**Kick-off: stone carving robot**

Sculpture studios and restoration workshops still rough out marble by hand, and they can't find the people. We will build them a stone carving robot: a jointed arm that carries a milling spindle, with a stand that holds the stone. Volume is 40 a year. The control cabinet, chiller and fence are separate projects.

What it must do:
- Carve the top and every side of a marble block 700 x 500 mm and 1,200 mm tall, undercuts included, in one clamping.
- Reach 3.1 m to the wrist centre, and carry 210 kg on the tool flange, milling head included.
- Carry 30 kN on the stone's stand.
- Give 18 kW at the spindle and 8,000 rpm at the cutter.
- Leave the surface within 0.5 mm of the digital file.
- Stay where it is when the power fails.

Where it works:
- Wet cutting with marble slurry, 5 to 40 °C, two shifts a day.
- All feet stand on a slab of 4.2 x 1.7 m, on M20 anchors.
- The customer's crane lifts 2 t. No single lift may exceed that.

What it must fit:
- Tool flange to ISO 9409-1-160, so that customers can mount other heads.
- ISO 40 tool holders.
- Three-phase 400 V.

Money: the factory cost should stay under 170,000 euros without the cabinet, and patterns and fixtures together under 80,000.

We are machine builders with a jobbing shop. Two limits matter here: none of our machines takes a tall welded frame in one piece, and we can't grind gear teeth.

Please come back with a layout, the loads on each axis, and an honest list of what falls short.

The designer's answer:

**Getting the cutter round the block**

I start with the cut, because it places everything else. Undercuts need a cutter that can look back at the arm. If the spindle lay along the last axis, it could lean only as far as the wrist bends, 122.5°. I tilt it 45° on the flange, and it reaches 167.5°. The cutter's tip then lies 617 mm ahead of the flange and 229 mm to the side.

A fixed stand fails. With its centre 2.55 m from the arm, the block's back face lies 2.90 m out. To mill it square on, the wrist must stand another 0.77 m behind it, at about 3.7 m, and I have 3.1 m. So the stone turns on a rotary table, which makes a seventh axis.

An arm on the floor fails too. The platter's top is at 945 mm and a 245 mm riser lifts the stone clear of its clamps, so the block ends at 2,390 mm. With the spindle upright over its middle, the wrist is 3,158 mm high and 2,102 mm out. From a shoulder 645 mm above the floor that is 3.07 m, and the two links span 2.77 m. On a pedestal 1,480 mm high the same point is 2.05 m away. For the lowest cuts the wrist comes to 1.2 m from the shoulder, which the elbow's fold allows.

The links follow: 330 mm from the first axis to the shoulder, 1,350 mm to the elbow, then 1,420 mm ahead and 115 mm up to the wrist. The upper link stops 5° above level, so the reach is 330 + 1,345 + 1,425 = 3,100 mm.

**What stands on the slab**

A concrete pedestal of this outline would weigh about 1.43 m³ x 2.4 = 3.4 t, too much for the crane. I weld it from S235 plate, with 6 mm walls and gussets at the corners. When A2 lifts at its peak, the deck sees about 27 kNm. One M20 stud across the 1.48 m diagonal then pulls 18 kN, or 75 MPa.

The robot needs a flat seat, and we can't mill the frame. So the deck is a loose 50 mm plate, machined alone and screwed with sixteen M16 to a rim welded inside the walls. A skim of epoxy filler takes up the warp. The table's drum is built the same way, for a second reason: its reducer is screwed to the deck from below, and both are lowered in together. The motor follows through a hatch.

**The shoulder carries most of it**

With the arm stretched out, 2,060 N at 3.0 m makes 6.2 kNm about A2. The arm's own weight adds about 6.6 kNm by my mass estimate, and a load centred 250 mm ahead of the flange adds 0.5, so I need 13.3 kNm. I could buy a reducer twice the size. Instead a hydraulic cylinder with two gas accumulators pulls on an ear of the link arm. At 203 bar on 2,023 mm² it gives 41 kN, and the lever is 171 mm: 7.0 kNm. A2 is left with 6.3 kNm against 7.0 rated, with the nitrogen at 20 °C. At the burst disc's 350 bar the rod's M24 x 2 thread carries 71 kN on 384 mm², 184 MPa. The rod is hardened shafting, ground and hard chromed where the seal runs.

The link arm is bolted to A2's output on one side only, so the other side stays free for hoses. Sixteen M16 screws of class 12.9, at about 120 kN each, hold 26 kNm by friction on their 226 mm circle. The peak is 17.5.

A1 has no weight to hold, but the cables must pass through its middle. I use a hollow 61:1 reducer and set the motor beside it on a 24 to 86 tooth pair, 219:1 in all. At peak torque the teeth carry 1.6 kN, about 64 MPa at the root of a module 3 tooth 24 mm wide. The flanks govern in soft steel: they see about 520 MPa, and tempered 42CrMo4 bears about 700. That lets me hob them in tempered 42CrMo4 and leave them unhardened, so nothing needs tooth grinding. Their 0.06 mm of backlash, divided by the reducer, is 0.024 mm at full reach, and the motor slides 0.4 mm each way to set it.

A1 turns ±185°, more than a full turn, so a fixed stop won't do. A horn drags a sliding pin along until it meets a soft aluminium block at 186.5°. The block takes 1.9 kJ, which is what the fully loaded arm brings at 52°/s, but the motor could turn it at 105°/s. So a safety-rated limit, apart from the motion program, holds A1 to 40°/s and ±185°, and cuts its power beyond either. At 40°/s the arm brings 1.1 kJ. In a fault the motor may push with its full 93 Nm, or 93 x 219 x 0.85 = 17.3 kNm at A1, and the other 0.8 kJ cover 0.05 s of that.

**Elbow and wrist**

A3 holds the load at 1.66 m: 3.4 kNm, plus about 1.5 for the forearm and wrist. With the load 250 mm ahead of the flange it is 5.4 kNm against 4.9 rated and 12.25 peak. That misses the brief, and I take it up below.

Motors on the wrist would be simple, but three of them weigh 31 kg, would stand in the slurry, and would need cables across A4 and A5. I put them behind the elbow. AT5 belts drive three nested shafts through the forearm, and bevel gears turn the corners. A4 and A5 are rated 1,600 Nm, so a 210 kg load may lie 0.78 m from A4's axis, or 0.54 m ahead of the flange, less what the fork itself weighs. A6, at 1,000 Nm, holds it up to 0.48 m from its own axis.

The servo motors come in two sizes. At rated torque A2 asks 7,000 / 251 / 0.85 = 33 Nm of a 36 Nm motor, and A5 asks 10.4 Nm of a 12 Nm one. Every one of them has a spring brake. The table uses A2's reducer and motor again, which saves a variant.

**Castings, sheet and bought parts**

At 40 a year, with 80,000 euros for patterns and fixtures, dies are out and milling from solid wastes metal, so the big hollow links are sand cast. The base, column, link arm, wrist body and fork are ductile iron. The forearm is aluminium A356, because its weight loads both A2 and A3. That makes six patterns. The shroud is folded 304 sheet, since it stands in the spray. The arm's covers and the motor plate are turned or milled from 6061. I buy reducers, motors, bearings, belts, bevel gears, accumulators and the spindle: 18 kW, 8,000 rpm, ISO 40, water-cooled. A1, A2, A4 and the table run in oil, with plugs to change it. The other reducers are greased for life.

**Hoses and cables**

The arm's loom hangs in a loop inside the pedestal and rises through A1, where 1.7 m of it takes 185° of twist, about 109° a metre. No cable passes inside the wrist. Spindle power, water and air rise through A1 beside the loom, then run outside in a 70 mm conduit that slides through a ring on the link arm. From the forearm a 54 mm conduit makes one free coil, held up by a spring reel, so that A4 and A6 can wind it.

**Order of building**

Pedestal and table are welded, levelled and anchored. The column is built upside down with A1's reducer and the base, then turned over and bolted on. Link arm, forearm, wrist, belts and balancer follow, then conduit, electrics and head. Gauge pins through reamed holes set each axis's zero. With their pulleys drawn off, the A5 and A6 shafts come out forwards with the wrist.

**Against the brief**

- Reach 3.1 m: met, 3,100 mm.
- Top and sides in one clamping: the reach is there; collisions with undercuts are to be tested.
- 210 kg: missed as a continuous load. At full stretch A3 is about 10% over its rating, and A2 about 15% over when the arm reaches out backwards, so such poses must be brief. A3 needs a reducer rated for at least 6 kNm, a tenth above the 5.4, which rests partly on my mass estimate; its motor suffices, at 6,000 / 231 / 0.85 = 31 Nm of 36. Facing forward, A2 has 0.7 kNm left, but at 5 °C the nitrogen pulls 5% less. That leaves about 0.35 kNm for the heavier elbow, or 25 kg, to be worked out again from weighed castings once the reducer is chosen; backwards its excess grows. To the buyer: may loads be lighter in backward reach, since A1 can turn the arm to face them? The milling head with its hoses weighs about 130 kg and stays under it.
- 30 kN on the table: 1.9 kN on each of the sixteen reducer screws; the bearing's load is to be confirmed by test.
- Spindle: met, 18 kW and 8,000 rpm.
- 0.5 mm: to be tested. Backlash in A1's gears is a small part of it.
- Holding without power: brakes on all seven axes; to be tested with full load.
- Slurry, temperature and two shifts: to be tested. I estimate 306 bar in the balancer at 55 °C after a fast stroke, under the disc's 350.
- Slab: met, 3.73 x 1.48 m over the plinths against 4.2 x 1.7 m, on M20 anchors.
- Crane: met. Each is lifted by itself and stays under the 2 t allowed: the pedestal with its plinth is about 1.2 t, the arm 1,134 kg and the marble block 0.42 m³ x 2.7 = 1.1 t; everything without the block is 3,324 kg.
- Flange, tool taper and supply: met, with eleven M12 on a 160 mm circle round a 100 mm pilot, an ISO 40 spindle and drives for three-phase 400 V.
- Cost and tooling: not costed. Sand patterns, cut plate, the repeated drives and the unground gears serve them.

Weak spots: A1's crush block stops full load only from 52°/s, so it relies on the safety-rated limit. The cabinet must cut A1's power within 0.05 s, which is to be tested before any robot is released. The limit reads A1 through its resolver and the resolver board, so that reading must be safety-rated too, which is still to be shown. The conduit flexes tightly at the ends of the wrist's range, and programs shouldn't dwell there. Its bend there is still to be worked out against what the cables and hoses allow; if it is too tight, the coil must be made longer. The arm must draw back before the table turns. I estimate 260 MPa in the column's foot at A1's peak, against about 300 for iron of this thickness, and the thick places in the castings may hold shrink voids. Both need a test on the first castings, and every column's foot is checked for voids by ultrasound before it is machined. The foot misses the safety of 1.5 that I want: it has 300 / 260 = 1.15. Its walls must thicken until it sees at most 300 / 1.5 = 200 MPa, or less if fatigue from A1's starts and stops asks for it. Where they can grow, between the gears inside and the link arm's hub and the balancer outside, and by how much, is to be worked out.

**Column foot and elbow reducer: still as they were**

The model that follows has neither of these two changes. The foot holds up the release of any robot, the reducer only its 210 kg rating.

design.py (build123d, millimetres) builds the pieces and their assembly, and ends with product, the parts list, where each made piece names the folder of its shop programs. Its other words: bodies: what moves as one, the first standing still; joins: how the copies of a body hold; joints: a tree, each at 0 in the pose drawn; stops: copies that meet at the end of a range; loops: pins that close a linkage; couples: gears, screws, belts and cables; followers: pushed along until they touch; cables: drawn only; order: each copy with the way it comes from, and how far; show: about six seconds of the product at work; stands: false if it is held, hung or bolted down; mounted: what a wall, door or bench holds; pushed: stays until it is moved on; yearly: how many are made in a year; spec: the ratings, loads, sizes and flows of such a product; drives: what moves each axis; tools: tool points with their payload; harnesses: wires and cables with their ends, holds and runs, cut to length; tolerances: datums, sizes and fits that matter, by piece. Part 1 of 6:

FILE: design.py
"""Stone carving cell: a six-axis arm of 3100 mm reach with a milling spindle, on a pedestal beside a rotary table."""

import functools
import math
from bisect import bisect
from contextlib import contextmanager
from itertools import accumulate, pairwise
from typing import NamedTuple

from build123d import *


class Ring(NamedTuple):
    """A bolt circle: thread, diameter, screw length and the angle of each screw."""
    m: int
    d: float
    length: int
    angles: tuple

    @property
    def spots(self):
        return [polar(self.d / 2, a) for a in self.angles]


class Reducer(NamedTuple):
    """A two-stage cycloidal reducer. Depths count back from its output face."""
    body_d: float
    flange_d: float
    rear_d: float
    flange_from: float
    flange_to: float
    length: float
    head: float  # thickness of the output flange
    core_d: float
    pilot_d: float
    input_d: float
    case_ring: Ring
    output_ring: Ring
    ratio: float


class Motor(NamedTuple):
    """A flanged servo motor with brake and resolver."""
    size: float
    flange: float
    stator: float
    brake: float
    resolver: float
    spigot_d: float
    shaft_d: float
    shaft: float
    key: float
    ring: Ring


def evenly(count, first=None):
    return tuple((180 / count if first is None else first) + 360 * k / count for k in range(count))


def polar(r, angle, about=(0, 0)):
    return about[0] + r * math.cos(math.radians(angle)), about[1] + r * math.sin(math.radians(angle))


def corners(x, y):
    return [(x, y), (-x, y), (-x, -y), (x, -y)]


# ---- Axes
SHOULDER_OUT, SHOULDER_UP = 330, 645
LINK_LENGTH, ELBOW_OFFSET, FOREARM_LENGTH, FLANGE_OUT = 1350, 115, 1420, 240
POSE = {"A1": 25.5, "A2": -77.5, "A3": 99.5, "A4": 75, "A5": 46.5, "A6": -75, "table": 33}
LIMITS = {"A1": (-185, 185), "A2": (-140, -5), "A3": (-120, 168), "A4": (-350, 350), "A5": (-122.5, 122.5), "A6": (-350, 350)}
TABLE_AT = (2540, -170)

# ---- Shop standards
STOCK, RIDGE, RIM_STOCK = 3, 2.8, 1.2  # machining stock; more of it on the parting, and less at the far rim of a wide face
FACING = 2  # taken off a plate's mounting face
DRAFT, LEAD = 2, 0.5  # degrees of draft; lead-in chamfer
PRESS = {12: 0.022, 15: 0.025, 20: 0.03, 22: 0.03, 24: 0.03, 30: 0.03, 36: 0.04, 37: 0.04, 38: 0.04, 50: 0.04, 55: 0.05, 60: 0.05}  # interference by diameter
RING_FIT, SLIP, PILOT = 0.01, 0.06, 6  # interference of a bearing's ring; play on a diameter; length of a reducer's pilot
# Cap screws are of class 12.9 and bolts of 10.9. All are set in threadlocker, which also seals the through holes
PITCH = {3: 0.5, 4: 0.7, 5: 0.8, 6: 1, 8: 1.25, 10: 1.5, 12: 1.75, 16: 2, 20: 2.5, 24: 3}
CLEAR = {3: 3.4, 4: 4.5, 5: 5.5, 6: 6.6, 8: 9, 10: 11, 12: 13.5, 16: 17.5, 20: 22, 24: 25}
CAP_HEAD = {3: (5.5, 2.5), 4: (7, 3), 5: (8.5, 4), 6: (10, 5), 8: (13, 6), 10: (16, 8), 12: (18, 10), 16: (24, 14)}  # ISO 4762: head, key
HEX_HEAD = {10: (16, 6.4, 8.4), 16: (24, 10, 14.8), 20: (30, 12.5, 18), 24: (36, 15, 21.5)}  # ISO 4017 and 4032: flats, head, nut
SMALL_KEY, ROD_KEY, LOW_KEY, SHORT_KEY = (4, 4, 14, 2.5), (5, 5, 14, 3), (5, 3, 14, 1.9), (5, 3, 10, 1.9)  # DIN 6885: width, height, length, depth in the shaft
PLUG_M, FINE, STUD = 14, 1.5, 15  # DIN 908 plugs; the M10 stud of a conduit clamp
PORT_M, PORT_PLUG = 10, 8  # DIN 906 taper plugs, M10x1
ZERO_D = 6  # each axis is mastered by a gauge pin through two reamed holes, which line up at A2 = -90, A3 = 90 and the others' zero
SEAL_CORD, SEAL_GROOVE, SEAL_WIDE = 3, 2.4, 4  # O-rings in fixed faces
KEY_AT = 8  # middle of a key, from the shaft's end
SHEAR_DOWEL = 28  # length of the hardened 12 mm dowels
# Stop pads and crush blocks are soft aluminium. An overrun upsets them, and they are then renewed: a pad takes 4 kJ in 20 mm, a block 1.9 kJ
PAD, PAD_SCREWS, PAD_UNDER = (60, 25, 40), [(-17, 0), (17, 0)], 8
OVERTRAVEL = 1.5  # degrees from the end of a range to its stop
GASKET, GASKET_SET, FOAM, FOAM_SET = 1.5, 1.2, 3, 2  # free and squeezed

# ---- Pedestal
PLINTH_ACROSS, PLINTH_CORNER, PLINTH_TOP = 1480, 460, 265
PLATE = 20  # plinth tops, feet and gussets
FOOT_ACROSS, PEDESTAL_ACROSS, PEDESTAL_CORNER, PEDESTAL_TOP = 1460, 1180, 440, 1480
WALL, TALL_WALL, WALL_BEND = 8, 6, 20  # the thickest plates that the brake bends at these lengths
DECK, DECK_SEAT, DECK_HOLE_D, MANHOLE_D, LUG_OUT = 50, 385, 560, 900, 250
# Each deck is machined loose and screwed to a welded rim, on a skim of epoxy filler that takes up the warp of the welds
DECK_RING, DECK_UNDER, DRUM_RING, RIM_LAND = Ring(16, 1090, 50, evenly(16)), 30, Ring(12, 610, 50, evenly(12)), 35
GUSSET_HIGH, GUSSET_APART, GUSSET_EYE = 845, 400, (70, 77, 50)
JACK_OUT, JACK_APART, JACK_LENGTH, ANCHOR_LENGTH = 740, 256, 150, 110
DOOR_WIDE, DOOR_HIGH, DOOR_MID, DOOR_LAP, SHEET = 470, 810, 860, 55, 2
DOOR_SCREWS, DOOR_WASHER, HANDLE_UP, HANDLE_SPAN = corners(203, 315), (10.5, 20, 2), 158, 200
LEDGE_WIDE, LEDGE_OUT, COVER = 530, 30, 3
HOSE_ARM, HOSE_ARM_AT = 160, (-60, 1120)
HOOD_WIDE, HOOD_LOW, HOOD_TOP, HOOD_OUT = 480, 745, 1397, (160, 22)

# ---- Rotary table
TABLE_PLINTH, TABLE_PLINTH_TOP = 900, 295
DRUM_FOOT, DRUM_ACROSS, DRUM_CORNER, DRUM_DECK, DRUM_HOLE_D = 860, 690, 270, 30, 500
DRUM_GUSSET_HIGH, DRUM_GUSSET_APART, DRUM_GUSSET_EYE, DRUM_GUSSET = 175, 230, (35, 50, 30), 12
DRUM_JACK_OUT, DRUM_JACK_APART, DRUM_JACK_LENGTH, DRUM_ANCHOR_LENGTH = 425, 140, 90, 70
HATCH_WIDE, HATCH_HIGH, HATCH_MID, HATCH_LAP = 276, 416, 565, 28  # the motor passes through the opening
HATCH_SCREWS = corners(124, 194) + corners(124, 65) + [(0, 194), (0, -194)]
PLATTER_ACROSS, PLATTER_UNDER, PLATTER = 990, 915, 30
SKIRT_D, SKIRT_HIGH, SKIRT = 835, 120, 4
SLOT_AT, SLOT_LONG = 470, 60
TABLE_ZERO = [polar(300, a) for a in evenly(4, 22.5)]  # the table is mastered at any quarter turn
RISER, RISER_HIGH, STONE_TURN = 430, 245, -8
ANGLE_WIDE, ANGLE_HIGH, ANGLE_LONG, ANGLE, ANGLE_BOLT_UP = 110, 120, 285, 8, 75

# ---- Drives
BIG_MOTOR = Motor(190, 16, 158, 50, 32, 180, 38, 80, 10, Ring(12, 215, 35, evenly(4)))
SMALL_MOTOR = Motor(118, 11, 125, 45, 30, 110, 24, 50, 8, Ring(8, 130, 25, evenly(4)))
SPIGOT, SOCKET_HIGH, RESOLVER_SHARE = 4, 20, 0.74
R1 = Reducer(420, 494, 420, 40, 140, 146, 18, 340, 240, 170, Ring(12, 462, 70, evenly(20)), Ring(16, 296, 60, evenly(16)), 61)
R2 = Reducer(370, 440, 340, 110, 135, 137, 18, 284, 190, 60, Ring(16, 405, 50, evenly(16)), Ring(16, 226, 55, evenly(16)), 251)
R3 = Reducer(250, 310, 240, 22, 50, 105, 18, 204, 120, 60, Ring(12, 282, 50, evenly(16, 0)), Ring(16, 166, 55, evenly(12)), 231)
R4 = Reducer(186, 224, 180, 30, 58, 100, 18, 140, 120, 70, Ring(8, 204, 45, evenly(24)), Ring(10, 158, 35, evenly(18)), 151)
A5_SCREWS = (20, 58, 75, 92, 109, 126)  # to each side; the gaps are the wrist's neck and its cap
R5 = Reducer(182, 220, 170, 57, 75, 83, 18, 136, 110, 36, Ring(8, 201, 45, evenly(24)), Ring(10, 139, 25, (*A5_SCREWS, *(-a for a in A5_SCREWS))), 181)
R6 = Reducer(160, 200, 160, 12, 32, 72, 10, 120, 50, 20, Ring(8, 180, 35, evenly(24)), Ring(8, 124, 16, evenly(12)), 121)
OPEN_BACKED = (R1, R2, R4)  # these run in the oil of the housing behind them
SCALLOP = 50  # the A1 case screws sit this deep in its rim
CABLE_TUBE_D, CABLE_TUBE_BORE = 110, 100
BEARINGS = {"6802": (15, 24, 5), "6002": (15, 32, 9), "6805": (25, 37, 7), "6006": (30, 55, 13), "6810": (50, 65, 7)}
INPUT_SEAL, TUBE_SEAL, REAR_SEAL_D = (60, 80, 8), (CABLE_TUBE_D, 130, 12), 292
A4_SEAL, A5_SEAL, TRUNNION_SEAL = (50, 72, 8), (30, 42, 7), (50, 65, 5)

# ---- Base and column: x forward, y left, z up from the foot
FOOTPRINT, FOOT_THICK, BASE_TOP, BASE_DECK = 754, 26, 245, 36
FOOT_BOLTS = corners(335, 258) + corners(258, 335)
FOOT_WASHER = (25, 44, 4)  # ISO 7089
FOOT_PINS = [(350, 120), (-350, -150)]
BOX_REAR, BOX_FRONT, BOX_TOP, BOX_WIDE, PANEL_MID = -490, -338, 323, 250, 165
PANEL_SCREWS = corners(100, 135) + [(100, 0), (-100, 0)]
COLUMN_UNDER, COLUMN_DECK, ROOF = BASE_TOP + R1.flange_to, 480, 44
A1_MODULE, A1_PINION, A1_WHEEL, A1_FACE = 3, 24, 86, 24
A1_MOTOR_X, A1_SLIDE = -A1_MODULE * (A1_PINION + A1_WHEEL) / 2, 0.4  # the motor slides each way in its seat to set the backlash
A1_WHEEL_Z, A1_WHEEL_BORE, A1_WHEEL_RING = 396, 128, Ring(8, 149, 40, evenly(6))
HUB_Y, HUB_RIM, HUB_R, CHEEK_Y, CHEEK_RIM, CHEEK_R = 0, 72, 212, 82, 184, 245
COVER_RING, COVER_THICK, COVER_UNDER = Ring(10, 314, 30, evenly(8)), 24, 13
A2_PAD_R, A2_PAD_Y, A2_LUG = 252, 50, 30  # and half the width of the link arm's lug
DOG_OUT, DOG, DOG_UNDER, DOG_SCREWS = 270, 44, 27, [polar(231, a) for a in (-18, 18)]
DOG_DOWEL = (17, 22, 24)  # a hollow dowel round each screw takes the blow and keeps the mastering hole in place
HORN_D, HORN_IN, HORN_OUT, BUFFER_D = 36, 48, 50, 44
BUFFER_BORE = 35  # the buffer is stretched over its horn
STOP_X, STOP_TRAVEL, STOP_D, STOP_FOOT, STOP_HIGH = -294, 76, 40, (56, 10), 66  # the pin that the A1 buffer drags along to 186.5 degrees each way
CRUSH_BLOCK = (30, 55, 21)  # it stops the arm from 52 degrees a second with rated load at full reach; a safety-rated limit holds A1 to 40
RAIL, RAIL_WIDE, RAIL_END, RAIL_UNDER = 22, 98, 22, 11
SLOT_END = STOP_TRAVEL + STOP_D / 2 + CRUSH_BLOCK[1]
NECK_TOP, NECK_ROOF, RAIL_DOWELS = 215, 14, [(STOP_X - 38, 0), (STOP_X + 38, 0)]
RAIL_SCREWS = [(x, y) for x, _ in RAIL_DOWELS for y in (-85, -50, 50, 85)]
TAIL_PIN, TAIL_FACE, EAR, EAR_FACE, BALANCER_Y = (-540, 650), -197, (-178, 60), -292, -222
TAIL_IN, TAIL_GROOVE, TAIL_LOCK = 78, (44, 9, 56), (12, 25, 8.5)  # the pin's length in its seat; its groove's diameter, width and place; the dog-point screw that locks it
SHELF_X, SHELF_Y, LEFT_SHELF_Y, SHELF_Z, SHELF_WIDE = -290, -170, 145, 445, 100
SHELF_SCREWS = [(SHELF_X - 25, 515), (SHELF_X + 25, 515)]
TAIL_POST = (-370, 600)  # holds the A2 motor's lead
RDC_AT, RDC_SIZE, RDC_WALL, RDC_FLOOR, RDC_FEET = (-460, 25, 712), (200, 150, 38), 5, 10, [(48, -25), (-48, -25)]  # resolver box
BOARD_SIZE, BOARD_CORNER, BOARD_Y, GLAND_PITCH = (180, 74, 1.6), 4, -24, 24
BOARD_POSTS, BOARD_POST, POST_STUD = [(x, y) for x in (-84, 0, 84) for y in (-31, 17)], 8, 5

# ---- Link arm: z along it from A2. Rows: z, outer y, inner y, front, rear, fullness, parting
LINK_ROWS = [(-70, -300, 62, -178, 128, 4.5, 0), (90, -305, 62, -186, 130, 4.5, 0), (220, -300, 22, -174, 130, 4.5, 0), (400, -292, -40, -152, 126, 4.5, 0),
             (700, -290, -112, -128, 120, 4.5, 0), (1000, -300, -152, -112, 116, 4.5, 0), (1180, -305, -158, -124, 128, 4.5, 0),
             (1240, -303, -158, -132, 135, 4.2, 0), (1315, -258, -156, -144, 144, 3.2, 0), (1400, -200, -154, -126, 126, 2.4, 0)]
LINK_WALL, HUB_THICK, TOP_THICK, TOP_R, ELBOW_Y = 16, 40, 32, 152, -150
HUB_FACE, HUB_UNDER, WELL_D, TOP_MOUTH = -70, 30, 282, 1238  # the hub's outer face, the iron under its screws and the well round them; the upper edge of the beam's outer wall
EAR_WEB, EAR_WEB_TOP = [(-140, -300), (-96, -300), (50, -20), (-140, -20)], 160  # inside the beam, it arches over the well and leads the balancer's pull from the ear into the hub
HUB_SEAT, ELBOW_SEAT = (174, -27), (204, -200)  # diameter and floor of the bores in which an O-ring holds each cover

# ---- Forearm: x along it from A3. Rows: x, bottom, top, left, right, fullness, parting
FOREARM_ROWS = [(-125, -20, 225, -112, 96, 3.5, 0), (20, -112, 236, -116, 97, 3.2, 0), (170, -56, 238, -118, 108, 2.8, 0), (360, -10, 236, -118, 118, 2.4, 0),
                (600, -4, 232, -117, 117, 2.1, 0), (790, 2, 228, -113, 113, 2, 0), (840, 2, 228, -113, 113, 2, 0)]
FOREARM_WALL, FOREARM_END, NOSE_END, NOSE_D = 14, 830, 1046, 226
NOSE_RING, NOSE_PILOT_D, NOSE_FLANGE = Ring(12, 150, 50, evenly(10)), 120, 28
NOSE_SEALS = {"Inner nose seal": (124, 124), "Outer nose seal": (172, 170)}  # bores of O-ring and groove; the screw holes, which the oil reaches, lie between them
A3_MOTOR_Y, A3_PAD_R, A3_PAD_Y, A3_LUG = 160, 196, -136, 28
A3_LUG_Y = -128  # the top of the link arm's lug, past which the belt case swings; both are left as cast
GEAR_CASE_REAR, GEAR_FLOOR, MOTOR_PLATE = -180, -116, 22
GEAR_CASE_Y, GEAR_CASE_HIGH = (-121, 261), 172
MODULE, FACE = 2, 16  # of the mitre gears, and the length of their hubs
BELT_PITCH, BELT_WIDE, BELT_BACK, BELT_CORD, BELT_TOOTH = 5, 16, 1.5, 0.61, (1.2, 2.5, 25)  # AT5: a tooth's height, tip and flank angle
SMALL_PULLEY, MIDDLE_PULLEY, LARGE_PULLEY, PULLEY_WIDE, RIM = 32, 36, 44, 18, 1
BELTS = {"A4": (600, LARGE_PULLEY, MIDDLE_PULLEY), "A5": (300, SMALL_PULLEY, SMALL_PULLEY), "A6": (280, SMALL_PULLEY, SMALL_PULLEY)}  # length; teeth on shaft and motor
MOTOR_Y, MOTOR_SLIDE, WINDOW_D = {"A4": 200, "A5": 70, "A6": -60}, 5, 47  # a motor slides inward to take its belt, which is guided on through a window
GEAR_X = {name: GEAR_FLOOR - 21 - 20 * k for k, name in enumerate(MOTOR_Y)}  # rear faces of the shafts' pulleys
PULLEY_X = GEAR_CASE_REAR - 14  # rear faces of the motor pulleys' hubs
PLATE_SCREWS = [(y, z) for y in (-105, 5, 135, 245) for z in (-73, 73)]
RETAINER, RETAINER_SCREWS = 2, [(0, 45), (0, -45)]

# ---- Wrist: x along A4 and y along A5, from the wrist centre. Rows: x, right, left, bottom, top, fullness, parting
NECK_ROWS = [(-300, -66, 66, -66, 66, 2, 0), (-255, -61, 61, -55, 55, 2.2, 0), (-180, -56, 50, -43, 43, 2.6, 0), (-90, -53, 46, -41, 41, 2.8, 0), (-10, -52, 45, -45, 45, 2.8, 0)]
WRIST_REAR = NOSE_END + R4.flange_to - FOREARM_LENGTH
HEAD_R, HEAD_SIDE, A5_FACE, HEAD_CAP_D = 60, -56, 68, 85
A5_SEAT_X, A5_RETAINER_D, A5_RETAINER_BAR, A5_RETAINER_RING = -52, 58, (65, 18), Ring(4, 74.5, 12, (45, 225))  # its screws pass between the gear and the cap's seat
CROSS_X, CHEEK_BELT = 107.5, 390  # the second cross shaft; its belt is 15 mm slack until the idler is fitted
CHEEK_FLOOR, CHEEK_FACE, CHEEK_WIDE, CHEEK_ROOM, CHEEK_GEAR_Y = -86, -121, 146, 118, -101
CHEEK_SCREWS = [polar(66, a) for a in (105, 155, 205, 255)] + [polar(66, a, (CROSS_X, 0)) for a in (-75, -25, 25, 75)]
SWIVEL_FRONT = 190
SMALL_BEVEL, LARGE_BEVEL = (20, 9, 12, 26, 30), (32, 11, 30, 42, 48)  # teeth, face, bore, hub, mounting distance
CARTRIDGE_D, CARTRIDGE_TIP, CARTRIDGE_RING = 50, -33, Ring(5, 63, 16, evenly(3, 180))
TOOL_RING, TOOL_PILOT_D, TOOL_FLANGE_D, TOOL_FLANGE = Ring(12, 160, 35, (-30, 0, 30, 150, 180, 210)), 100, 200, 18  # ISO 9409-1-160-11-M12
A4_TIP = NOSE_END + R4.flange_to - R4.length + 27
A5_TIP, A6_TIP = FOREARM_LENGTH - 32, FOREARM_LENGTH - 14
A4_TUBE, A5_TUBE, A6_ROD_D, STUB_D = (50, 8), (30, 5), 15, SMALL_BEVEL[2]  # hardened and ground shafting, h6
A4_LEAD, A5_LEAD, A6_LEAD = (1.8, 6), (1.4, 5), (1, 3)  # polished cones, deep and long, that lead the shafts through their seals and bearings
SPLINE_MODULE, SPLINE_TEETH, SPLINE_LONG, SPLINE_PLAY, SPLINE_SPIGOT = 0.8, 56, 30, 0.03, 40  # A4 tube to its reducer, in oil
SPLINE_D = SPLINE_MODULE * (SPLINE_TEETH + 2)
NEEDLE, NEEDLE_X = (30, 37, 20), 880  # the front needle bearing lifts the A5 tube's whirling speed above its 3900 rpm
NEEDLE_SEAL = (*NEEDLE[:2], 4)  # before the front needle bearing, it keeps A4's oil out of the gap between the tubes
A6_NEEDLE, A6_NEEDLES = (15, 21, 20), (1, 61)  # a pair behind each thrust bearing carries the A6 shaft's overhung gear or pulley
A5_TAIL, THRUST_PLAY = BEARINGS["6802"][2], 0.25  # the A6 shaft's ball bearings are free in their bores, so that they take thrust alone
GUIDE_BUSH, GUIDE_SLEEVE, GUIDE_X = (15, 17, 20), (17, 20.4, 20), (343, 853)  # these keep the A6 shaft from whirling; their sleeves take up the scatter of the tube's bore
A4_COLLAR, A5_COLLAR, A6_SPACER = (54.5, 3), (36, 4), (17.5, 2)  # each bears on a bearing's inner ring only
PULLER_HOLES, PULLER_DEEP, A6_HUB_D = [(0, 19.5), (0, -19.5)], 12, 32  # every hub is shrunk on over its key; two M4 holes draw the A5 and A6 pulleys off

# ---- Balancer: z along it from the tail pin
PIN_D, BUSH_D, EYE_D, TAIL_EYE_D, EYE_WIDE, EYE_LONG, EYE_WIPER = 50, 55, 84, 116, 48, 70, (50, 58, 4)
BARREL_FROM, BARREL_TO, BARREL_D, BARREL_BORE, BARREL_RING = 102, 472, 92, 60, Ring(8, 82, 70, evenly(6))
RIBS, RIB_FROM, RIB_PITCH, RIB_GAP, RIB_ROOT_D = 9, 168, 30, 15, 78
ROD_END_D, ROD_END, ROD_END_FLOOR = 106, 66, 10
MANIFOLD, MANIFOLD_HALF, ROD_D, PISTON, PISTON_BACK = 55, 116, 32, 32, 526
BOTTLE_D, BOTTLE_LONG, BOTTLE_OUT = 104, 168, 100
# Filled to 135 bar at its shortest, it stands at 203 bar with the link arm level, where it takes 7 kN m off A2
# A full stroke at full speed heats the nitrogen: 265 bar, or 306 bar at 55 C. The accumulators keep 0.27 l of oil in reserve
BALANCER_BAR = 350
PIN_CAP_RING, EAR_RING = Ring(6, 30, 16, evenly(3, 0)), Ring(8, 68, 20, evenly(4))
PORT_SEALS, PORT_SEAL, PORT_STUD = {10: (10.7, 16), 14: (14.7, 22), 18: (18.7, 26)}, 1.5, 12  # a bonded seal lies under each fitting

# ---- Milling head: z along the spindle toward the tool, x toward the flange
HEAD_TILT, HEAD_MOUNT, ADAPTER = 45, (274, 0, 352), 20
ADAPTER_FLATS = 184  # the vise holds the welded bracket by these
SPINDLE_SIZE, SPINDLE_BACK, SPINDLE_FROM, SPINDLE_TO, SPINDLE_NOSE, TOOL_TIP = 180, 250, 335, 704, 805, 950
SADDLE_FROM, SADDLE_SCREWS = 340, [(y, z) for y in (-72, 72) for z in (460, 540, 620)]
SADDLE_PINS = [(-72, 420), (72, 580)]  # dowels
WEB, WEB_APART = 12, 80
SHROUD_MID, NOSE_MID, SHROUD_FROM, SHROUD_TAPER, SHROUD_SEAM, SHROUD_CHIN = 22, -10, 45, 185, 330, 570
SHROUD_RING, SHROUD_BACK, SHROUD_NOSE = (316, 272, 82), (150, 140, 40), (252, 240, 66)  # deep, wide, corner
NOSE_BLOCK, NOSE_STEP = (150, 12, 788), (88, 160, 732)  # the square nose: width, corner, end; the step across it: width, depth, start
NOSE_PLATE, NOSE_SCREWS = 6, corners(88, 30)
NOZZLES = [(x, side * y) for x, y in ((66, 88), (42, 100), (-110, 56)) for side in (1, -1)]

# ---- Conduit
DRESS_D, LOOM_D, TRUNK_D, BRANCH_D, SPUR_D, LEAD_D, CLAMP_TILT = 70, 54, 41, 32, 25, 17, 10
COIL_D = 54  # the coil over the wrist is a size thinner, to wind round A4 and A6 to their ends
GUIDE_D = 95  # the upper clamp on the link arm lets the conduit slide


# ======== Features. Each one is noted in WORK, from which the programs take their sizes.

WORK = []
X, Y, Z = Vector(1, 0, 0), Vector(0, 1, 0), Vector(0, 0, 1)
CENTRE = [(0, 0)]


def note(kind, **sizes):
    WORK.append(dict(kind=kind, **sizes))


def facing(way, x=0, y=0, z=0):
    """The plane through a point that looks along way."""
    return Plane((x, y, z), Y * way.X if abs(way.X) > 0.99 else X - way * way.X, way)


def outline(points, radius=0):
    wire = Wire.make_polygon(points)
    face = Face(wire)
    face = face if face.normal_at().Z > 0 else Face(Wire.make_polygon(points[::-1]))
    return face.fillet_2d(radius, face.vertices()) if radius else face


def oblong(x0, x1, y0, y1, radius=0):
    return outline([(x0, y0), (x1, y0), (x1, y1), (x0, y1)], radius)


def disc(d, at=(0, 0)):
    return Pos(*at) * Face(Wire.make_circle(d / 2))


def stadium(x0, x1, wide):
    with BuildSketch() as slot:
        with Locations(((x0 + x1) / 2, 0)):
            SlotCenterToCenter(x1 - x0, wide)
    return slot.face()


def octagon(deep, wide, cut, mid=0):
    a, b = deep / 2, wide / 2
    return [(mid + x, y) for x, y in [(a, b - cut), (a - cut, b), (cut - a, b), (-a, b - cut), (-a, cut - b), (cut - a, -b), (a - cut, -b), (a, cut - b)]]


def cut_square(across, corner):
    """A square whose corners are cut off by faces of that width."""
    return octagon(across, across, corner / math.sqrt(2))


def to_corner(across, corner):
    return across / math.sqrt(2) - corner / 2


def rod(d, z0, z1, on=Plane.XY, at=(0, 0)):
    return on.location * Solid.make_cylinder(d / 2, z1 - z0, Plane((*at, z0)))


def prism(face, z0, z1, on=Plane.XY):
    return on.location * Solid.extrude(Pos(0, 0, z0) * face, Z * (z1 - z0))


def spun(points, on=Plane.XY):
    """A solid of revolution through (radius, z); a third number rounds that corner."""
    face = outline([p[:2] for p in points])
    for r, z, radius in (p for p in points if len(p) > 2):
        face = face.fillet_2d(radius, [face.vertices().sort_by_distance((r, z))[0]])
    return on.location * Solid.revolve(Plane.XZ * face, 360, Axis.Z)


def boss(d, z0, z1, on=Plane.XY, edge=5):
    """A round cast boss that narrows from z0 to z1."""
    return spun([(0, z0), (d / 2 + abs(z1 - z0) * math.tan(math.radians(DRAFT)), z0), (d / 2, z1, edge), (0, z1)], on)


def ridged(solid, on, pull, z0, z1, half):
    """Cuts both ends of a solid back from ridges on the parting, for draft; they stand at z0 and z1 where it is half away."""
    ridge = half * math.tan(math.radians(1.1))
    side = [(0, z0 - ridge), (2 * half, z0 + ridge), (2 * half, z1 - ridge), (0, z1 + ridge)]
    return solid & prism(outline(side + [(-u, z) for u, z in side[2:0:-1]]), -1000, 1000, Plane(on.origin, pull, pull.cross(on.z_dir)))


def wheel(d, z0, z1, on, pull):
    """A cast disc whose axis lies in the parting."""
    return ridged(rod(d, z0 - STOCK, z1 + STOCK, on), on, pull, z0, z1, d / 2)


def drafted(face, high, on=Plane.XY, edge=0, back=0):
    """A face drawn up from the parting with draft, and down by back; edge rounds the far rims."""
    halves = []
    for reach, start in ((high, face), (-back, -face)):
        if reach:
            half = Solid.extrude_taper(start, Z * reach, DRAFT)
            halves.append(half.fillet(edge, half.faces().sort_by(Axis.Z)[-1 if reach > 0 else 0].edges()) if edge else half)
    return on.location * fused(*halves)


def pad_seat(on, r, angle, side, half, high):
    """The face of a drafted lug on which a pad stands, high above the plane on. The other link's lug, half wide, lies along angle; side is 1 if it strikes anticlockwise."""
    lean = math.tan(math.radians(DRAFT))
    return Plane(on.location * Rot(0, 0, angle) * Plane((r, side * (half + PAD[2]), high), X, (0, -side, lean)).location)


def lug_foot(angle, side, half, high, *spots):
    """Corners (along, behind the pad's seat) of that lug at its foot."""
    v = half + PAD[2] - high * math.tan(math.radians(DRAFT))
    return [polar(side * (v + behind), angle + 90, polar(u, angle)) for u, behind in spots]


def fused(first, *others):
    for other in others:
        first = first.fuse(other)
    return first


def remove(*solids):
    add(list(solids), mode=Mode.SUBTRACT)


def cast(body, cores):
    add(body)
    for core in cores:
        remove(core)
    note("cast", body=body, cores=cores)


def steps(start, sizes):
    """Corners (radius, z) of a run of (diameter, up to z)."""
    ends = [start, *(z for _, z in sizes)]
    return [(d / 2, z) for (d, _), span in zip(sizes, pairwise(ends)) for z in span]


def turned(start, outside, inside=(), edge=LEAD, crown=0, taper=None):
    """A turned blank along z: outside and inside are runs of (diameter, up to z). Every outer corner is chamfered, the top rim by crown.
    taper: one corner (radius, z), and the two legs of its chamfer."""
    rim, bore = steps(start, outside), steps(start, inside or [(0, outside[-1][1])])
    loop, points = rim + bore[::-1], []
    for a, b, c in zip(loop[-1:] + loop, loop, loop[1:] + loop[:1]):
        u, v = Vector(b) - Vector(a), Vector(c) - Vector(b)
        if edge and b[0] and u.cross(v).Z > 0 and min(u.length, v.length) > 1.5 * edge:
            before, after = taper[1:] if taper and b == taper[0] else [crown if crown and b == rim[-1] else edge] * 2
            points += [tuple(Vector(b) - u.normalized() * before)[:2], tuple(Vector(b) + v.normalized() * after)[:2]]
        else:
            points.append(b)
    with BuildSketch(Plane.XZ) as half:
        Polygon(*points, align=None)
    revolve(half.sketch, Axis.Z)
    note("turned", points=points)


def contoured(points):
    """A turned blank through (radius, z), up the outside and down the inside. A third number is the radius of the arc that ends there; it is negative in a hollow."""
    ends, arcs = [p[:2] for p in points], []
    with BuildSketch(Plane.XZ) as half:
        with BuildLine():
            for start, (r, z, *radius) in zip(ends[-1:] + ends, points):
                edge = RadiusArc(start, (r, z), -radius[0]) if radius else Line(start, (r, z))
                arcs += [(start, (r, z), tuple(edge.arc_center)[:2]) for _ in radius]
        make_face()
    revolve(half.sketch, Axis.Z)
    note("turned", points=ends, arcs=arcs)


def grooved(d, rim_d, z0, z1):
    remove(prism(disc(rim_d + 1) - disc(d), z0, z1))
    note("groove", d=d, rim_d=rim_d, z0=z0, z1=z1)


def plate(face, thick, *openings):
    """A flat blank on z = 0 with its cut openings."""
    with BuildSketch() as blank:
        add(face)
        for opening in openings:
            add(opening, mode=Mode.SUBTRACT)
    extrude(blank.sketch, thick, dir=Z)
    note("plate", face=blank.face(), thick=thick)


def milled(face, thick):
    """A blank on z = 0 whose outline is milled."""
    extrude(face, thick, dir=Z)
    note("milled", face=face, thick=thick)


def skim(on, face, stock=STOCK + RIDGE, open_d=0):
    """Faces off what stands above the plane within an outline; open_d is a hole in its middle."""
    remove(prism(face, 0, stock + 1, on))
    note("skim", on=on, face=face, stock=stock, open_d=open_d)


def skim_halves(on, x0, x1, half):
    """Faces a plate's seat; while one half is cut, screws hold it by the other."""
    for y in (half / 2, -half / 2):
        skim(Plane(on.location * Pos(0, y)), oblong(x0, x1, -half / 2 - 10 * (y > 0), half / 2 + 10 * (y < 0), 9), FACING)


def seat(on, d, depth, at=(0, 0), open_d=0, edge=LEAD, cutter=18):
    """A round seat with a lead-in; open_d is the hole that is there already."""
    mouth = [(d / 2, -edge), (d / 2 + edge, 0)] if edge else [(d / 2, 0)]
    remove(on.location * Pos(*at) * spun([(0, -depth), (d / 2, -depth), *mouth, (0, 0)]))
    note("seat", on=on, d=d, depth=depth, at=at, open_d=open_d, edge=edge, cutter=cutter)


def back_faced(on, d, depth, wide=7, cutter=80):
    """Faces the back of a flange, depth behind the plane, in to the diameter d."""
    remove(prism(disc(d + 2 * cutter) - disc(d), -depth - wide, -depth, on))
    note("back_face", on=on, d=d, depth=depth, wide=wide, cutter=cutter)


def pocket(on, face, depth, edge=0):
    remove(prism(face, -depth, 0, on))
    if edge:
        remove(on.location * Solid.make_loft([Pos(0, 0, -edge) * face.outer_wire(), face.outer_wire().offset_2d(edge)], True))
    note("pocket", on=on, face=face, depth=depth, edge=edge)


def seal_groove(on, bore):
    """For an O-ring in a face."""
    remove(prism(disc(bore + 2 * SEAL_WIDE) - disc(bore), -SEAL_GROOVE, 0, on))
    note("seal_groove", on=on, d=bore, wide=SEAL_WIDE, depth=SEAL_GROOVE)


def drilled(on, spots, d, depth, kind="drill", through=True):
    remove(*(rod(d, -depth, 0, on, at) for at in spots))
    if not through:
        remove(*(on.location * Pos(*at, -depth) * spun([(0, 0), (d / 2, 0), (0, -0.3 * d)]) for at in spots))
    note(kind, on=on, spots=spots, d=d, depth=depth, through=through)


def ground(d, z0, z1):
    """A bore that is ground into hardened stock."""
    remove(rod(d, z0, z1))
    note("ground", d=d, z0=z0, z1=z1)


def spotfaced(on, spots, d, above):
    """Flat seats in the plane, sunk from above it."""
    drilled(on.offset(above), spots, d, above, "spotface")


def tapped(on, spots, m, depth, through=False, pitch=None):
    pitch = pitch or PITCH[m]
    remove(*(rod(m, -depth, 0, on, at) for at in spots))
    if not through:
        remove(*(rod(m - pitch, -depth - 2 * pitch, 0, on, at) for at in spots))
    note("tap", on=on, spots=spots, d=m, depth=depth, pitch=pitch, through=through)


def lead(d, size, end):
    """A cone on the end of ground shafting, at z = 0 or at its far end."""
    deep, long = size
    tip, shoulder = (d / 2 - deep, end), (d / 2, end - long if end else long)
    remove(spun([tip, shoulder, (d, shoulder[1]), (d, end)]))
    for way in (X, -X):
        note("lead", on=facing(way), tip=tip, shoulder=shoulder)


def keyseat(key, shaft_d, z, edge=0):
    """Its edge is broken where it has to pass through a seal."""
    wide, _, long, deep = key
    pocket(Plane((shaft_d / 2, 0, z), Z, X), stadium((wide - long) / 2, (long - wide) / 2, wide), deep, edge)


def keyway(wide, reach, z0, z1):
    remove(prism(oblong(0, reach, -wide / 2, wide / 2), z0, z1))
    note("keyway", wide=wide, reach=reach, z0=z0, z1=z1)


def tight(d):
    return d - PRESS[d]


def key_reach(key, shaft_d):
    return shaft_d / 2 + key[1] - key[3] + 0.2


def pulley_d(teeth):
    return BELT_PITCH * teeth / math.pi - 2 * BELT_CORD


def flank(module, teeth, backlash):
    """Points up one involute side of the tooth gap that lies on +x."""
    pitch_r, pressure = module * teeth / 2, math.radians(20)
    base_r, root_r = pitch_r * math.cos(pressure), pitch_r - 1.25 * module
    gap = math.pi / 2 * module + backlash
    involute = lambda a: math.tan(a) - a
    half = lambda r: gap / 2 / pitch_r - involute(pressure) + involute(math.acos(min(base_r / r, 1)))
    return [polar(r, math.degrees(half(r))) for r in (root_r + 2.4 * module * k / 6 for k in range(7))]


def tooth_gap(points):
    other = [(x, -y) for x, y in points[::-1]]
    return Wire([Edge.make_spline([Vector(p) for p in points]), Edge.make_line(points[-1], other[0]), Edge.make_spline([Vector(p) for p in other]), Edge.make_line(other[-1], points[0])])


def tooth_gaps(module, teeth, z0, z1, backlash=0):
    gap = prism(Face(tooth_gap(flank(module, teeth, backlash))), z0, z1)
    return [Rot(0, 0, a) * gap for a in evenly(teeth)]


def hobbed(module, teeth, z0, z1, backlash):
    """Straight teeth, the first on +x."""
    remove(*tooth_gaps(module, teeth, z0, z1, backlash))
    note("teeth", module=module, teeth=teeth, z0=z0, z1=z1, backlash=backlash)


def clipped(points, origin, way):
    """The part of a flat polygon that lies beyond origin along way."""
    kept = []
    for a, b in zip(points, points[1:] + points[:1]):
        s, t = (a - origin).dot(way), (b - origin).dot(way)
        kept += [a] * (s > 0) + ([a + (b - a) * (s / (s - t))] if s * t < 0 else [])
    return kept


def folded(panels, thick, radius):
    """Bent sheet from a chain of flat panels: its inner faces, drawn to sharp corners. The metal lies outside them."""
    panels = [[Vector(p) for p in panel] for panel in panels]
    middles = [sum(panel, Vector()) / len(panel) for panel in panels]
    flats, normals, bends = list(panels), {}, []
    for k, (one, two) in enumerate(pairwise(panels)):
        a, b = [p for p in one if any((p - q).length < 1e-6 for q in two)]
        line = (b - a).normalized()
        u, v = [((m - a) - line * (m - a).dot(line)).normalized() for m in middles[k:k + 2]]
        line = v.cross(u).normalized()
        angle = 180 - u.get_angle(v)
        back = radius * math.tan(math.radians(angle / 2))
        normals[k], normals[k + 1] = line.cross(u), v.cross(line)
        spans = []
        for i, way in ((k, u), (k + 1, v)):
            flats[i] = clipped(flats[i], a + way * back, way)
            spans.append(sorted((p - a).dot(line) for p in flats[i] if abs((p - a).dot(way) - back) < 1e-6))
        start, end = max(s[0] for s in spans), min(s[-1] for s in spans)
        bends.append(dict(start=a + u * back + line * start, line=line, long=end - start, angle=angle, normal=normals[k], onward=-u, next=a + v * back + line * start))
    solids = [Solid.extrude(Face(Wire.make_polygon(flat)), normals[k] * thick) for k, flat in enumerate(flats)]
    for bend in bends:
        p, run, out = bend["start"], bend["line"] * bend["long"], bend["normal"] * thick
        solids.append(Solid.revolve(Face(Wire.make_polygon([p, p + run, p + run + out, p + out])), bend["angle"], Axis(p - bend["normal"] * radius, bend["line"])))
    add(solids)
    note("folded", flats=flats, normals=normals, bends=bends, thick=thick, radius=radius)


def band(low, z0, high, z1):
    """Panels between two runs of corners."""
    return [[(*a, z0), (*b, z0), (*d, z1), (*c, z1)] for (a, b), (c, d) in zip(pairwise(low), pairwise(high))]


def section(x, y0, y1, z0, z1, n, mid, wedge=0):
    """The outline across X at x. n: 2 is an ellipse, 6 nearly square. Both halves lean in from the parting at mid. It is higher at y1, and lower at y0, by the share wedge."""
    y, half, edges = (y0 + y1) / 2, (y1 - y0) / 2, []
    for high in (z1 - mid, z0 - mid):
        lean = math.tan(math.radians(1.5)) * abs(high) * min(n - 2, 1)
        turns = [k * math.pi / 400 for k in range(401)]
        rise = [abs(math.sin(t)) ** (2 / n) if 0 < k < 400 else 0 for k, t in enumerate(turns)]
        fine = [Vector(x, y + (half - lean * r) * math.copysign(abs(math.cos(t)) ** (2 / n), math.cos(t)), mid + high * r) for t, r in zip(turns, rise)]
        fine = [p + Z * (wedge * (p.Z - mid) * (p.Y - y) / half) for p in fine]
        run = [0, *accumulate((b - a).length for a, b in pairwise(fine))]
        spots = [(bisect(run, s := run[-1] * k / 12) - 1, s) for k in range(1, 12)]
        points = [fine[0], *(fine[i] + (fine[i + 1] - fine[i]) * ((s - run[i]) / (run[i + 1] - run[i])) for i, s in spots), fine[-1]]
        ways = [Vector(0, -lean, way * high).normalized() * (run[-1] / 12) for way in (1, -1)]
        edges.append(Edge.make_spline(points, ways, parameters=list(range(13)), scale=False))
    return Wire(edges)


def even(rows, count=20):
    """Rows at even steps, on curves that pass through the given ones and never overshoot them."""
    gaps = [math.hypot(b[0] - a[0], max(abs(v - u) for u, v in zip(a[1:5], b[1:5]))) for a, b in pairwise(rows)]
    rates = [[(v - u) / h for u, v in zip(a, b)] for (a, b), h in zip(pairwise(rows), gaps)]
    slopes = [rates[0], *([2 * p * q / (p + q) if p * q > 0 else 0 for p, q in zip(a, b)] for a, b in pairwise(rates)), rates[-1]]
    out = []
    for i in range(count):
        s, k = i * sum(gaps) / (count - 1), 0
        while k < len(gaps) - 1 and s > gaps[k]:
            s, k = s - gaps[k], k + 1
        t, h = s / gaps[k], gaps[k]
        out.append([(1 + 2 * t) * (1 - t) ** 2 * a + t * (1 - t) ** 2 * h * p + t * t * (3 - 2 * t) * b + t * t * (t - 1) * h * q
                    for a, b, p, q in zip(rows[k], rows[k + 1], slopes[k], slopes[k + 1])])
    return out


def sculpted(rows, on=Plane.XY, wall=0):
    """A smooth solid along X through rows (x, y0, y1, z0, z1, fullness, parting); with wall, the room inside it."""
    rows = [(x, y0 + wall, y1 - wall, z0 + wall, z1 - wall, *form) for x, y0, y1, z0, z1, *form in rows]
    return Solid.make_loft([on * section(*row) for row in even(rows)])


# ======== Castings of the arm

A2_AT = dict(x=SHOULDER_OUT, z=SHOULDER_UP)
SIDE = Plane.XZ  # outlines seen from the arm's right side; heights count toward the viewer
PANEL_FACE, PANEL_OUTLINE, PANEL_OPENING = facing(-X, x=BOX_REAR, z=PANEL_MID), oblong(-114, 114, -149, 149, 10), oblong(-86, 86, -120, 120, 16)
BASE_POST, BASE_PAD = facing(-Y, -285, -134, 135), 35  # holds the loom inside the neck

def make_base_frame():
    """A hollow cone on a square foot, with a fork pocket on each side and the connector box behind."""
    floor, half = Plane.XY.offset(-STOCK), FOOTPRINT / 2
    pockets = Solid.make_loft([(Pos(0, 0, z) * oblong(-x, x, -y, y, 22)).outer_wire() for x, y, z in ((232, half - 3, 10), (108, half - 14, 212))])
    body = fused(drafted(outline(octagon(FOOTPRINT, FOOTPRINT, 100), 50), FOOT_THICK + STOCK + 3, floor, edge=4),
                 spun([(0, 10), (330, 10), (226, 215, 30), (224, BASE_TOP - 9), (208, BASE_TOP - 8), (207, BASE_TOP + STOCK), (0, BASE_TOP + STOCK)]),
                 pockets.fillet(14, pockets.faces().sort_by(Axis.Z)[-1].edges()),
                 drafted(oblong(BOX_REAR - 16, BOX_FRONT, -BOX_WIDE / 2 - 6, BOX_WIDE / 2 + 6, 24), BOX_TOP + STOCK, floor, edge=8),
                 drafted(oblong(-380, -150, -138, 138, 24), NECK_TOP + 2 * STOCK, floor, edge=4))
    window = [prism(oblong(y0, y0 + 205, 48, 190, 22), -275, 275, facing(X)) for y0 in (140, -345)]
    prints = [drafted(oblong(x - 36, x + 36, y - 88, y + 88, 12), 175, Plane.XY.offset(FOOT_THICK + 3)) for x, y in corners(300, 273)]
    core = fused(spun([(0, -60), (300, -60), (304, 25), (207, BASE_TOP - BASE_DECK - 3, 20), (62, BASE_TOP - BASE_DECK - 3, 15), (58, 300), (0, 300)]),
                 drafted(oblong(BOX_REAR + 20, BOX_FRONT - 14, -108, 108, 24), BOX_TOP + 15, Plane.XY.offset(-30), edge=8),
                 drafted(oblong(-400, -150, -111, 111, 20), NECK_TOP - NECK_ROOF + 30, Plane.XY.offset(-30), edge=8).cut(rod(46, -BASE_PAD, 0, BASE_POST)),
                 prism(PANEL_OPENING, -40, 30, PANEL_FACE),
                 drafted(oblong(BOX_REAR - 80, BOX_REAR + 40, -140, 140, 14), BOX_TOP + 12, floor) & prism(oblong(-700, BOX_REAR - 2, -200, 200), -50, 400),
                 *window, *prints)
    top, neck = Plane.XY.offset(BASE_TOP), Plane.XY.offset(NECK_TOP)
    with BuildPart() as base:
        cast(body, [core])
        skim(facing(-Z), oblong(BOX_REAR - 4, half + 2, -half - 2, half + 2), STOCK)
        skim(top, disc(456), STOCK, 110)
        seat(top, R1.pilot_d, PILOT + 1, open_d=110)
        drilled(top, R1.output_ring.spots, CLEAR[16], BASE_DECK)
        spotfaced(facing(-Z, z=BASE_TOP - BASE_DECK), R1.output_ring.spots, 28, 5)
        drilled(Plane.XY.offset(FOOT_THICK), FOOT_BOLTS, CLEAR[24], FOOT_THICK)
        spotfaced(Plane.XY.offset(FOOT_THICK), FOOT_BOLTS, 48, 5)
        drilled(facing(-Z), [(x, -y) for x, y in FOOT_PINS], 20.03, FOOT_THICK + 4, "ream")
        skim(PANEL_FACE, oblong(-135, 135, -175, 175), 2)
        tapped(PANEL_FACE, PANEL_SCREWS, 6, 12)
        skim(neck, oblong(STOP_X - RAIL_WIDE / 2 - 1, STOP_X + RAIL_WIDE / 2 + 3, -150, 150, 9), STOCK)
        tapped(neck, RAIL_SCREWS, 10, NECK_ROOF, True)
        drilled(neck, RAIL_DOWELS, round(tight(12), 2), NECK_ROOF, "ream")
        tapped(BASE_POST, CENTRE, 10, BASE_PAD, True)
    return base.part


TAIL_ROWS = [(-598, 614, 684, -26, 140, 3, 0), (-555, 580, 692, -50, 168, 3.5, 0), (-430, 516, 690, -92, 160, 4, 0), (-310, 444, 604, -126, 156, 4, 0),
             (-220, 402, 530, -136, 156, 4, 0), (-120, 396, 468, -140, 158, 3.5, 0)]
CRADLE_RAMP = [(290, -10), (500, -10), (500, 95)]  # seen from above; the cradle runs out along it into the ring, without a step
BALANCER_BAY = [(-175, 427), (-30, 443), (4, 480), (4, 520), (-175, 520)]  # in the foot's rim; the lower accumulator and the manifold dip into it until A2's rear pad is crushed flat
CHIN_ROWS = [(150, 392, 470, -150, -10, 2.4, -80), (240, 390, 470, -134, -26, 2.4, -80), (330, 392, 460, -116, -44, 2.4, -80), (400, 414, 460, -100, -60, 2.4, -80)]
OIL_PLUGS, OIL_SEAT = [(0, 160), (0, -160)], Plane.XY.offset(463)
CHEEK_BACK = facing(Y, y=HUB_Y + R2.flange_from, **A2_AT)
A2_STOPS, RING_FACE = [(-limit + side * OVERTRAVEL, side, A2_LUG, CHEEK_Y - A2_PAD_Y) for limit, side in zip(LIMITS["A2"], (1, -1))], facing(-Y, y=CHEEK_Y, **A2_AT)
A2_ZERO_Y, A2_ZERO_ANGLE = 56, -20
A2_PADS = [pad_seat(RING_FACE, A2_PAD_R, *stop) for stop in A2_STOPS]
A2_ZERO = facing(Vector(math.cos(math.radians(A2_ZERO_ANGLE)), 0, math.sin(math.radians(A2_ZERO_ANGLE))), y=A2_ZERO_Y)
A1_MOTOR_SCREWS = [(A1_MOTOR_X + x, y) for x, y in BIG_MOTOR.ring.spots]
RDC_SEAT, TUBE_SEAT = facing(Z, *RDC_AT), facing(-Z, z=COLUMN_DECK - 20)
LOCK_SEAT = facing(Z, TAIL_PIN[0], TAIL_FACE + TAIL_GROOVE[2], TAIL_PIN[1] + TAIL_GROOVE[0] / 2 + TAIL_LOCK[1])


def make_rotating_column():
    """A domed foot over the A1 gear room, the ring that holds the A2 reducer, and the tail that carries the balancer.
    A buttress as wide as the ring and a cradle under the link arm's hub take the balancer's side moment into the foot"""
    axis, inner = (SHOULDER_OUT, SHOULDER_UP), SIDE.offset(-CHEEK_Y)
    left, left_screws = facing(Y, y=LEFT_SHELF_Y), [(x, -z) for x, z in (*SHELF_SCREWS, TAIL_POST)]
    cheek = outline([(30, 430), (190, 386), (330, 398), axis, polar(CHEEK_R - 4, 160, axis)], 20)
    cradle = drafted(outline([(72, 430), (200, 386), (345, 394), (420, 416), (490, 458), (330, 500), (100, 600)], 14), CHEEK_Y, inner, 8)
    cradle = cradle.cut(prism(oblong(0, 170, 440, 620) - disc(2 * CHEEK_R + 10, axis), -CHEEK_Y, -24, SIDE), prism(outline(CRADLE_RAMP), 380, 520))
    hollow = drafted(outline([(61, 464), (153, 464), (88, 564)], 12), 72, SIDE.offset(8 - CHEEK_RIM), 8)
    dome = ridged(spun([(0, 370), (247, 370), (249, 452, 34), (110, 474, 100), (0, 474)]), Plane.XY, Y, COLUMN_UNDER - RIM_STOCK, 469, 247)
    dome = dome.cut(drafted(outline(BALANCER_BAY, 24), 0, SIDE.offset(260), 20, 88))
    collar, chin = wheel(156, 440, COLUMN_DECK - 2, Plane.XY, Y), sculpted(CHIN_ROWS, SIDE)
    lugs = [drafted(outline(lug_foot(*stop, (216, 0), (288, 0), (272, 58), (172, 85)), 5), CHEEK_Y - A2_PAD_Y + 20, RING_FACE, 3) for stop in A2_STOPS]
    body = fused(dome, collar, chin, sculpted(TAIL_ROWS, SIDE), wheel(256, 420, COLUMN_DECK + STOCK, facing(Z, x=A1_MOTOR_X), Y),
                 boss(2 * CHEEK_R, CHEEK_Y - 8, CHEEK_RIM, facing(Y, **A2_AT), 10), drafted(cheek, 0, inner.offset(4), edge=12, back=CHEEK_RIM - CHEEK_Y - 8), cradle,
                 *lugs, *(drafted(outline(lug_foot(*stop, (205, -14), (292, -3), (276, 62), (152, 100)), 10), 0, RING_FACE, 8, 88) for stop in A2_STOPS),
                 boss(92, 0, STOCK - TAIL_FACE, facing(-Y, x=TAIL_PIN[0], z=TAIL_PIN[1]), 8),
                 *(boss(34, 0, STOCK - SHELF_Y, facing(-Y, x=x, z=z)) for x, z in SHELF_SCREWS),
                 *(boss(34, 0, STOCK + LEFT_SHELF_Y, facing(Y, x=x, z=z)) for x, z in (*SHELF_SCREWS, TAIL_POST)),
                 *(wheel(36, 660, RDC_AT[2] + STOCK, facing(Z, x=RDC_AT[0] + x), Y) for x, _ in RDC_FEET))
    body = body.cut(boss(R2.flange_d + 10, 90, STOCK, CHEEK_BACK, 2)).cut(boss(R2.body_d - 12, 10, CHEEK_Y - CHEEK_BACK.origin.Y - 3, CHEEK_BACK, 1)).cut(hollow)
    motor_room = lambda wall: drafted(oblong(A1_MOTOR_X - 126 - wall, A1_MOTOR_X + 108, COLUMN_DECK + 2 - wall, 720, 14), 108 + wall, SIDE, back=108 + wall)
    gear_room = fused(spun([(0, 320), (206.5, 324), (206.5, 412, 10), (176, 434, 20), (78, 440, 8), (78, TUBE_SEAT.origin.Z - STOCK), (58, TUBE_SEAT.origin.Z - STOCK), (58, 540), (0, 542)]), rod(86, 388, 530, at=(A1_MOTOR_X, 0)), motor_room(0))
    tail_room = fused(sculpted([(-570, 592, 690, -44, 130, 3.4, 0), (-490, 546, 691, -66, 140, 3.8, 0), TAIL_ROWS[2], (-310, 444, 604, -112, 152, 4, 0), (-220, 402, 530, -108, 150, 4, 0)], SIDE, 20),
                      boss(PIN_D - 16, 60, 30 - TAIL_FACE, facing(-Y, x=TAIL_PIN[0], z=TAIL_PIN[1])),
                      drafted(outline([(-430, 480), (-280, 370), (-220, 370), (-220, 450), (-400, 560)], 12), 78, SIDE, back=60)).cut(motor_room(26), rod(488, 360, 500))
    saddle = fused(drafted(disc(2 * HUB_R + 34, axis), 290, SIDE), rod(2 * HUB_R + 26, -CHEEK_Y, 0, SIDE, axis),
                   drafted(oblong(28, 650, 366, 910, 10), 0, SIDE, back=CHEEK_Y).cut(dome, collar, chin, cradle, *lugs, rod(420, 300, 400), rod(120, 400, 545)))
    under, deck = facing(-Z, z=COLUMN_UNDER), Plane.XY.offset(COLUMN_DECK)
    with BuildPart() as column:
        cast(body, [gear_room, tail_room, saddle])
        skim(under, disc(502), open_d=398)
        seat(under, R1.rear_d, PILOT + 1, open_d=398)
        tapped(under, R1.case_ring.spots, 12, 23)
        skim(TUBE_SEAT, disc(150), STOCK, 110)
        seat(TUBE_SEAT, *TUBE_SEAL[1:], open_d=110)
        skim(deck, oblong(A1_MOTOR_X - 98, A1_MOTOR_X + 130, -98, 98, 9))
        pocket(deck, stadium(A1_MOTOR_X - A1_SLIDE, A1_MOTOR_X + A1_SLIDE, BIG_MOTOR.spigot_d), SPIGOT + SEAL_GROOVE, LEAD)
        tapped(deck, A1_MOTOR_SCREWS, 12, 28)
        drilled(deck, A1_MOTOR_SCREWS[::3], 6.6, ROOF)
        spotfaced(OIL_SEAT, OIL_PLUGS, 26, 8)
        tapped(OIL_SEAT, OIL_PLUGS, PLUG_M, 29, True, FINE)
        skim(CHEEK_BACK, disc(R2.flange_d + 4), STOCK, R2.body_d - 20)
        seat(CHEEK_BACK, R2.body_d, CHEEK_BACK.origin.Y - CHEEK_Y + 1, open_d=R2.body_d - 20)
        tapped(CHEEK_BACK, R2.case_ring.spots, 16, CHEEK_BACK.origin.Y - CHEEK_Y, True)
        drilled(Plane(Pos(SHOULDER_OUT, 0, SHOULDER_UP) * A2_ZERO.offset(300).location), CENTRE, ZERO_D, 77, "ream")
        for on in A2_PADS:
            tapped(on, PAD_SCREWS, 6, 14)
        pin_face = facing(-Y, TAIL_PIN[0], TAIL_FACE, TAIL_PIN[1])
        skim(pin_face, disc(98), STOCK)
        seat(pin_face, PIN_D, TAIL_IN, open_d=PIN_D - 18)
        tapped(LOCK_SEAT.offset(3), CENTRE, TAIL_LOCK[0], TAIL_LOCK[1] + 2, True)
        spotfaced(SIDE.offset(-SHELF_Y), SHELF_SCREWS, 40, 6)
        tapped(SIDE.offset(-SHELF_Y), SHELF_SCREWS, 10, 18)
        spotfaced(left, left_screws, 40, 6)
        tapped(left, left_screws, 10, 18)
        spotfaced(RDC_SEAT, RDC_FEET, 44, 5)
        tapped(RDC_SEAT, RDC_FEET, 6, 14)
    return column.part


LINK_PARTING = Plane((0, 0, 0), Z, -X)
LINK_POSTS, LINK_POST_Y = [(0, 1210), (0, 270)], -308
A3_ZERO = [polar(R3.case_ring.d / 2, 90 + 180 / len(R3.case_ring.angles))]
LINK_PADS, LINK_PAD_Y = [(0, 900), (0, 440)], -270  # hold the loom inside the beam
CORE_HOLE = facing(Y, y=-156, z=1030)


def make_link_arm():
    """A hollow beam that steps outward from the shoulder hub to the rounded elbow head. Its outer wall ends short of each, in a mouth for the loom."""
    hub, top, bell = facing(Y), facing(Y, z=LINK_LENGTH), R2.body_d / 2 + 8
    round_end = [polar(58, a, EAR) for a in (128, 200, 268)]
    ear = Face(Wire([Edge.make_three_point_arc(*round_end), *(Edge.make_line(a, b) for a, b in pairwise([round_end[2], (0, -4), (0, 270), round_end[0]]))]))
    shoulder = ridged(spun([(0, HUB_FACE - 2), (HUB_R - 26, HUB_FACE, 40), (HUB_R - 2, 0, 80), (HUB_R, 90), (0, 90)], hub), hub, X, HUB_FACE - 2, HUB_RIM + RIM_STOCK, HUB_R)
    head = ridged(spun([(0, -222), (94, -220), (TOP_R, -184, 44), (TOP_R, -140), (0, -140)], top), top, X, -222, ELBOW_Y + STOCK, TOP_R)
    body = fused(ridged(sculpted(LINK_ROWS, LINK_PARTING), Plane.XY, X, -66, 1396, 180), ridged(prism(ear, 200, 320, SIDE), SIDE, X, 250, RIM_STOCK - EAR_FACE, 236), shoulder, head,
                 drafted(outline([(150, -20), (400, -60), (292, HUB_RIM - 6), (150, HUB_RIM - 6)], 10), A2_LUG, LINK_PARTING, 6, A2_LUG),
                 drafted(outline([(1080, -170), (1186, -170), (1186, A3_LUG_Y), (1122, A3_LUG_Y)], 6), A3_LUG, LINK_PARTING, 4, A3_LUG),
                 *(wheel(46, 285, STOCK - LINK_POST_Y, facing(-Y, z=z), X) for _, z in LINK_POSTS))
    mouth = fused(drafted(outline([(-150, -380), (-30, -380), (-12, -250), (-40, -46), (-150, -46)], 12), 215, LINK_PARTING, back=40),
                  drafted(oblong(-70, 86, -256, -54, 6), 146, LINK_PARTING, back=20),
                  drafted(outline([(-160, -390), (156, -390), (150, -262), (112, -156), (8, -49), (-160, -49)], 60), 50, LINK_PARTING, back=215))
    top_mouth = drafted(oblong(TOP_MOUTH, 1460, -380, -194, 8), 112, LINK_PARTING, 20, 112)
    pads = [rod(2 * HUB_R - 12, HUB_Y - 24, 100, hub), rod(R2.output_ring.d + 70, HUB_Y - HUB_THICK - STOCK, 100, hub), *(rod(50, -LINK_PAD_Y, 330, SIDE, at) for at in LINK_PADS),
            prism(outline(EAR_WEB), 0, EAR_WEB_TOP)]
    room = [(z, y0, min(y1, 46), *rest) for z, y0, y1, *rest in LINK_ROWS[1:6]] + [(1180, -305, -172, -124, 128, 4.5, 0), (1262, -298, -174, -126, 128, 4.2, 0)]
    core = fused(sculpted([(20, -300, 46, -150, 124, 4.5, 0), *room], LINK_PARTING, LINK_WALL).cut(*pads), mouth, top_mouth).cut(shoulder, head)
    core = fused(core, spun([(0, -400), (WELL_D / 2, -396), (WELL_D / 2, HUB_Y - HUB_THICK - 3, 5), (83, HUB_Y - HUB_THICK - 2, 6), (83, HUB_Y + STOCK), (bell, HUB_Y + STOCK), (bell, 130), (0, 134)], hub),
                 spun([(0, -400), (98, -396), (98, ELBOW_Y - TOP_THICK - 4, 8), (0, ELBOW_Y - TOP_THICK - 2)], top))
    with BuildPart() as link:
        cast(body, [core])
        skim(hub.offset(HUB_RIM), disc(2 * HUB_R + 4), open_d=2 * bell - 6)
        for on, reducer, d, thick, sunk in ((hub.offset(HUB_Y), R2, R2.body_d + 8, HUB_UNDER, 16), (top.offset(ELBOW_Y), R3, 2 * TOP_R + 4, TOP_THICK, 10)):
            skim(on, disc(d), open_d=160 * (reducer is R2))
            seat(on, reducer.pilot_d, PILOT + 1, open_d=160 * (reducer is R2))
            drilled(on, reducer.output_ring.spots, CLEAR[16], thick)
            spotfaced(facing(-Y, y=on.origin.Y - thick, z=on.origin.Z), reducer.output_ring.spots, 28, sunk)
        for (d, floor), z, deep in ((HUB_SEAT, 0, 20), (ELBOW_SEAT, LINK_LENGTH, 20)):
            seat(facing(-Y, y=floor - deep, z=z), d, deep, open_d=d - 12, edge=0)
        drilled(top.offset(ELBOW_Y), [(x, -z) for x, z in A3_ZERO], ZERO_D, 72, "ream")
        drilled(A2_ZERO.offset(HUB_R), CENTRE, ZERO_D, 20, "ream")
        skim(CORE_HOLE, disc(WINDOW_D + 12), 6)
        seat(CORE_HOLE, WINDOW_D, 26)
        ear_face = facing(-Y, EAR[0], EAR_FACE, EAR[1])
        skim(ear_face, disc(118))
        seat(ear_face, PIN_D, 52)
        tapped(ear_face, EAR_RING.spots, 8, 15)
        spotfaced(SIDE.offset(-LINK_POST_Y), LINK_POSTS, 50, 5)
        tapped(SIDE.offset(-LINK_POST_Y), LINK_POSTS + LINK_PADS, 10, LINK_PAD_Y - LINK_POST_Y, True)
    return link.part


GEAR_CASE = facing(-X, x=GEAR_CASE_REAR, z=ELBOW_OFFSET)  # its x runs along the arm's -y
A3_SEAT = facing(-Y, y=ELBOW_Y + R3.flange_to)
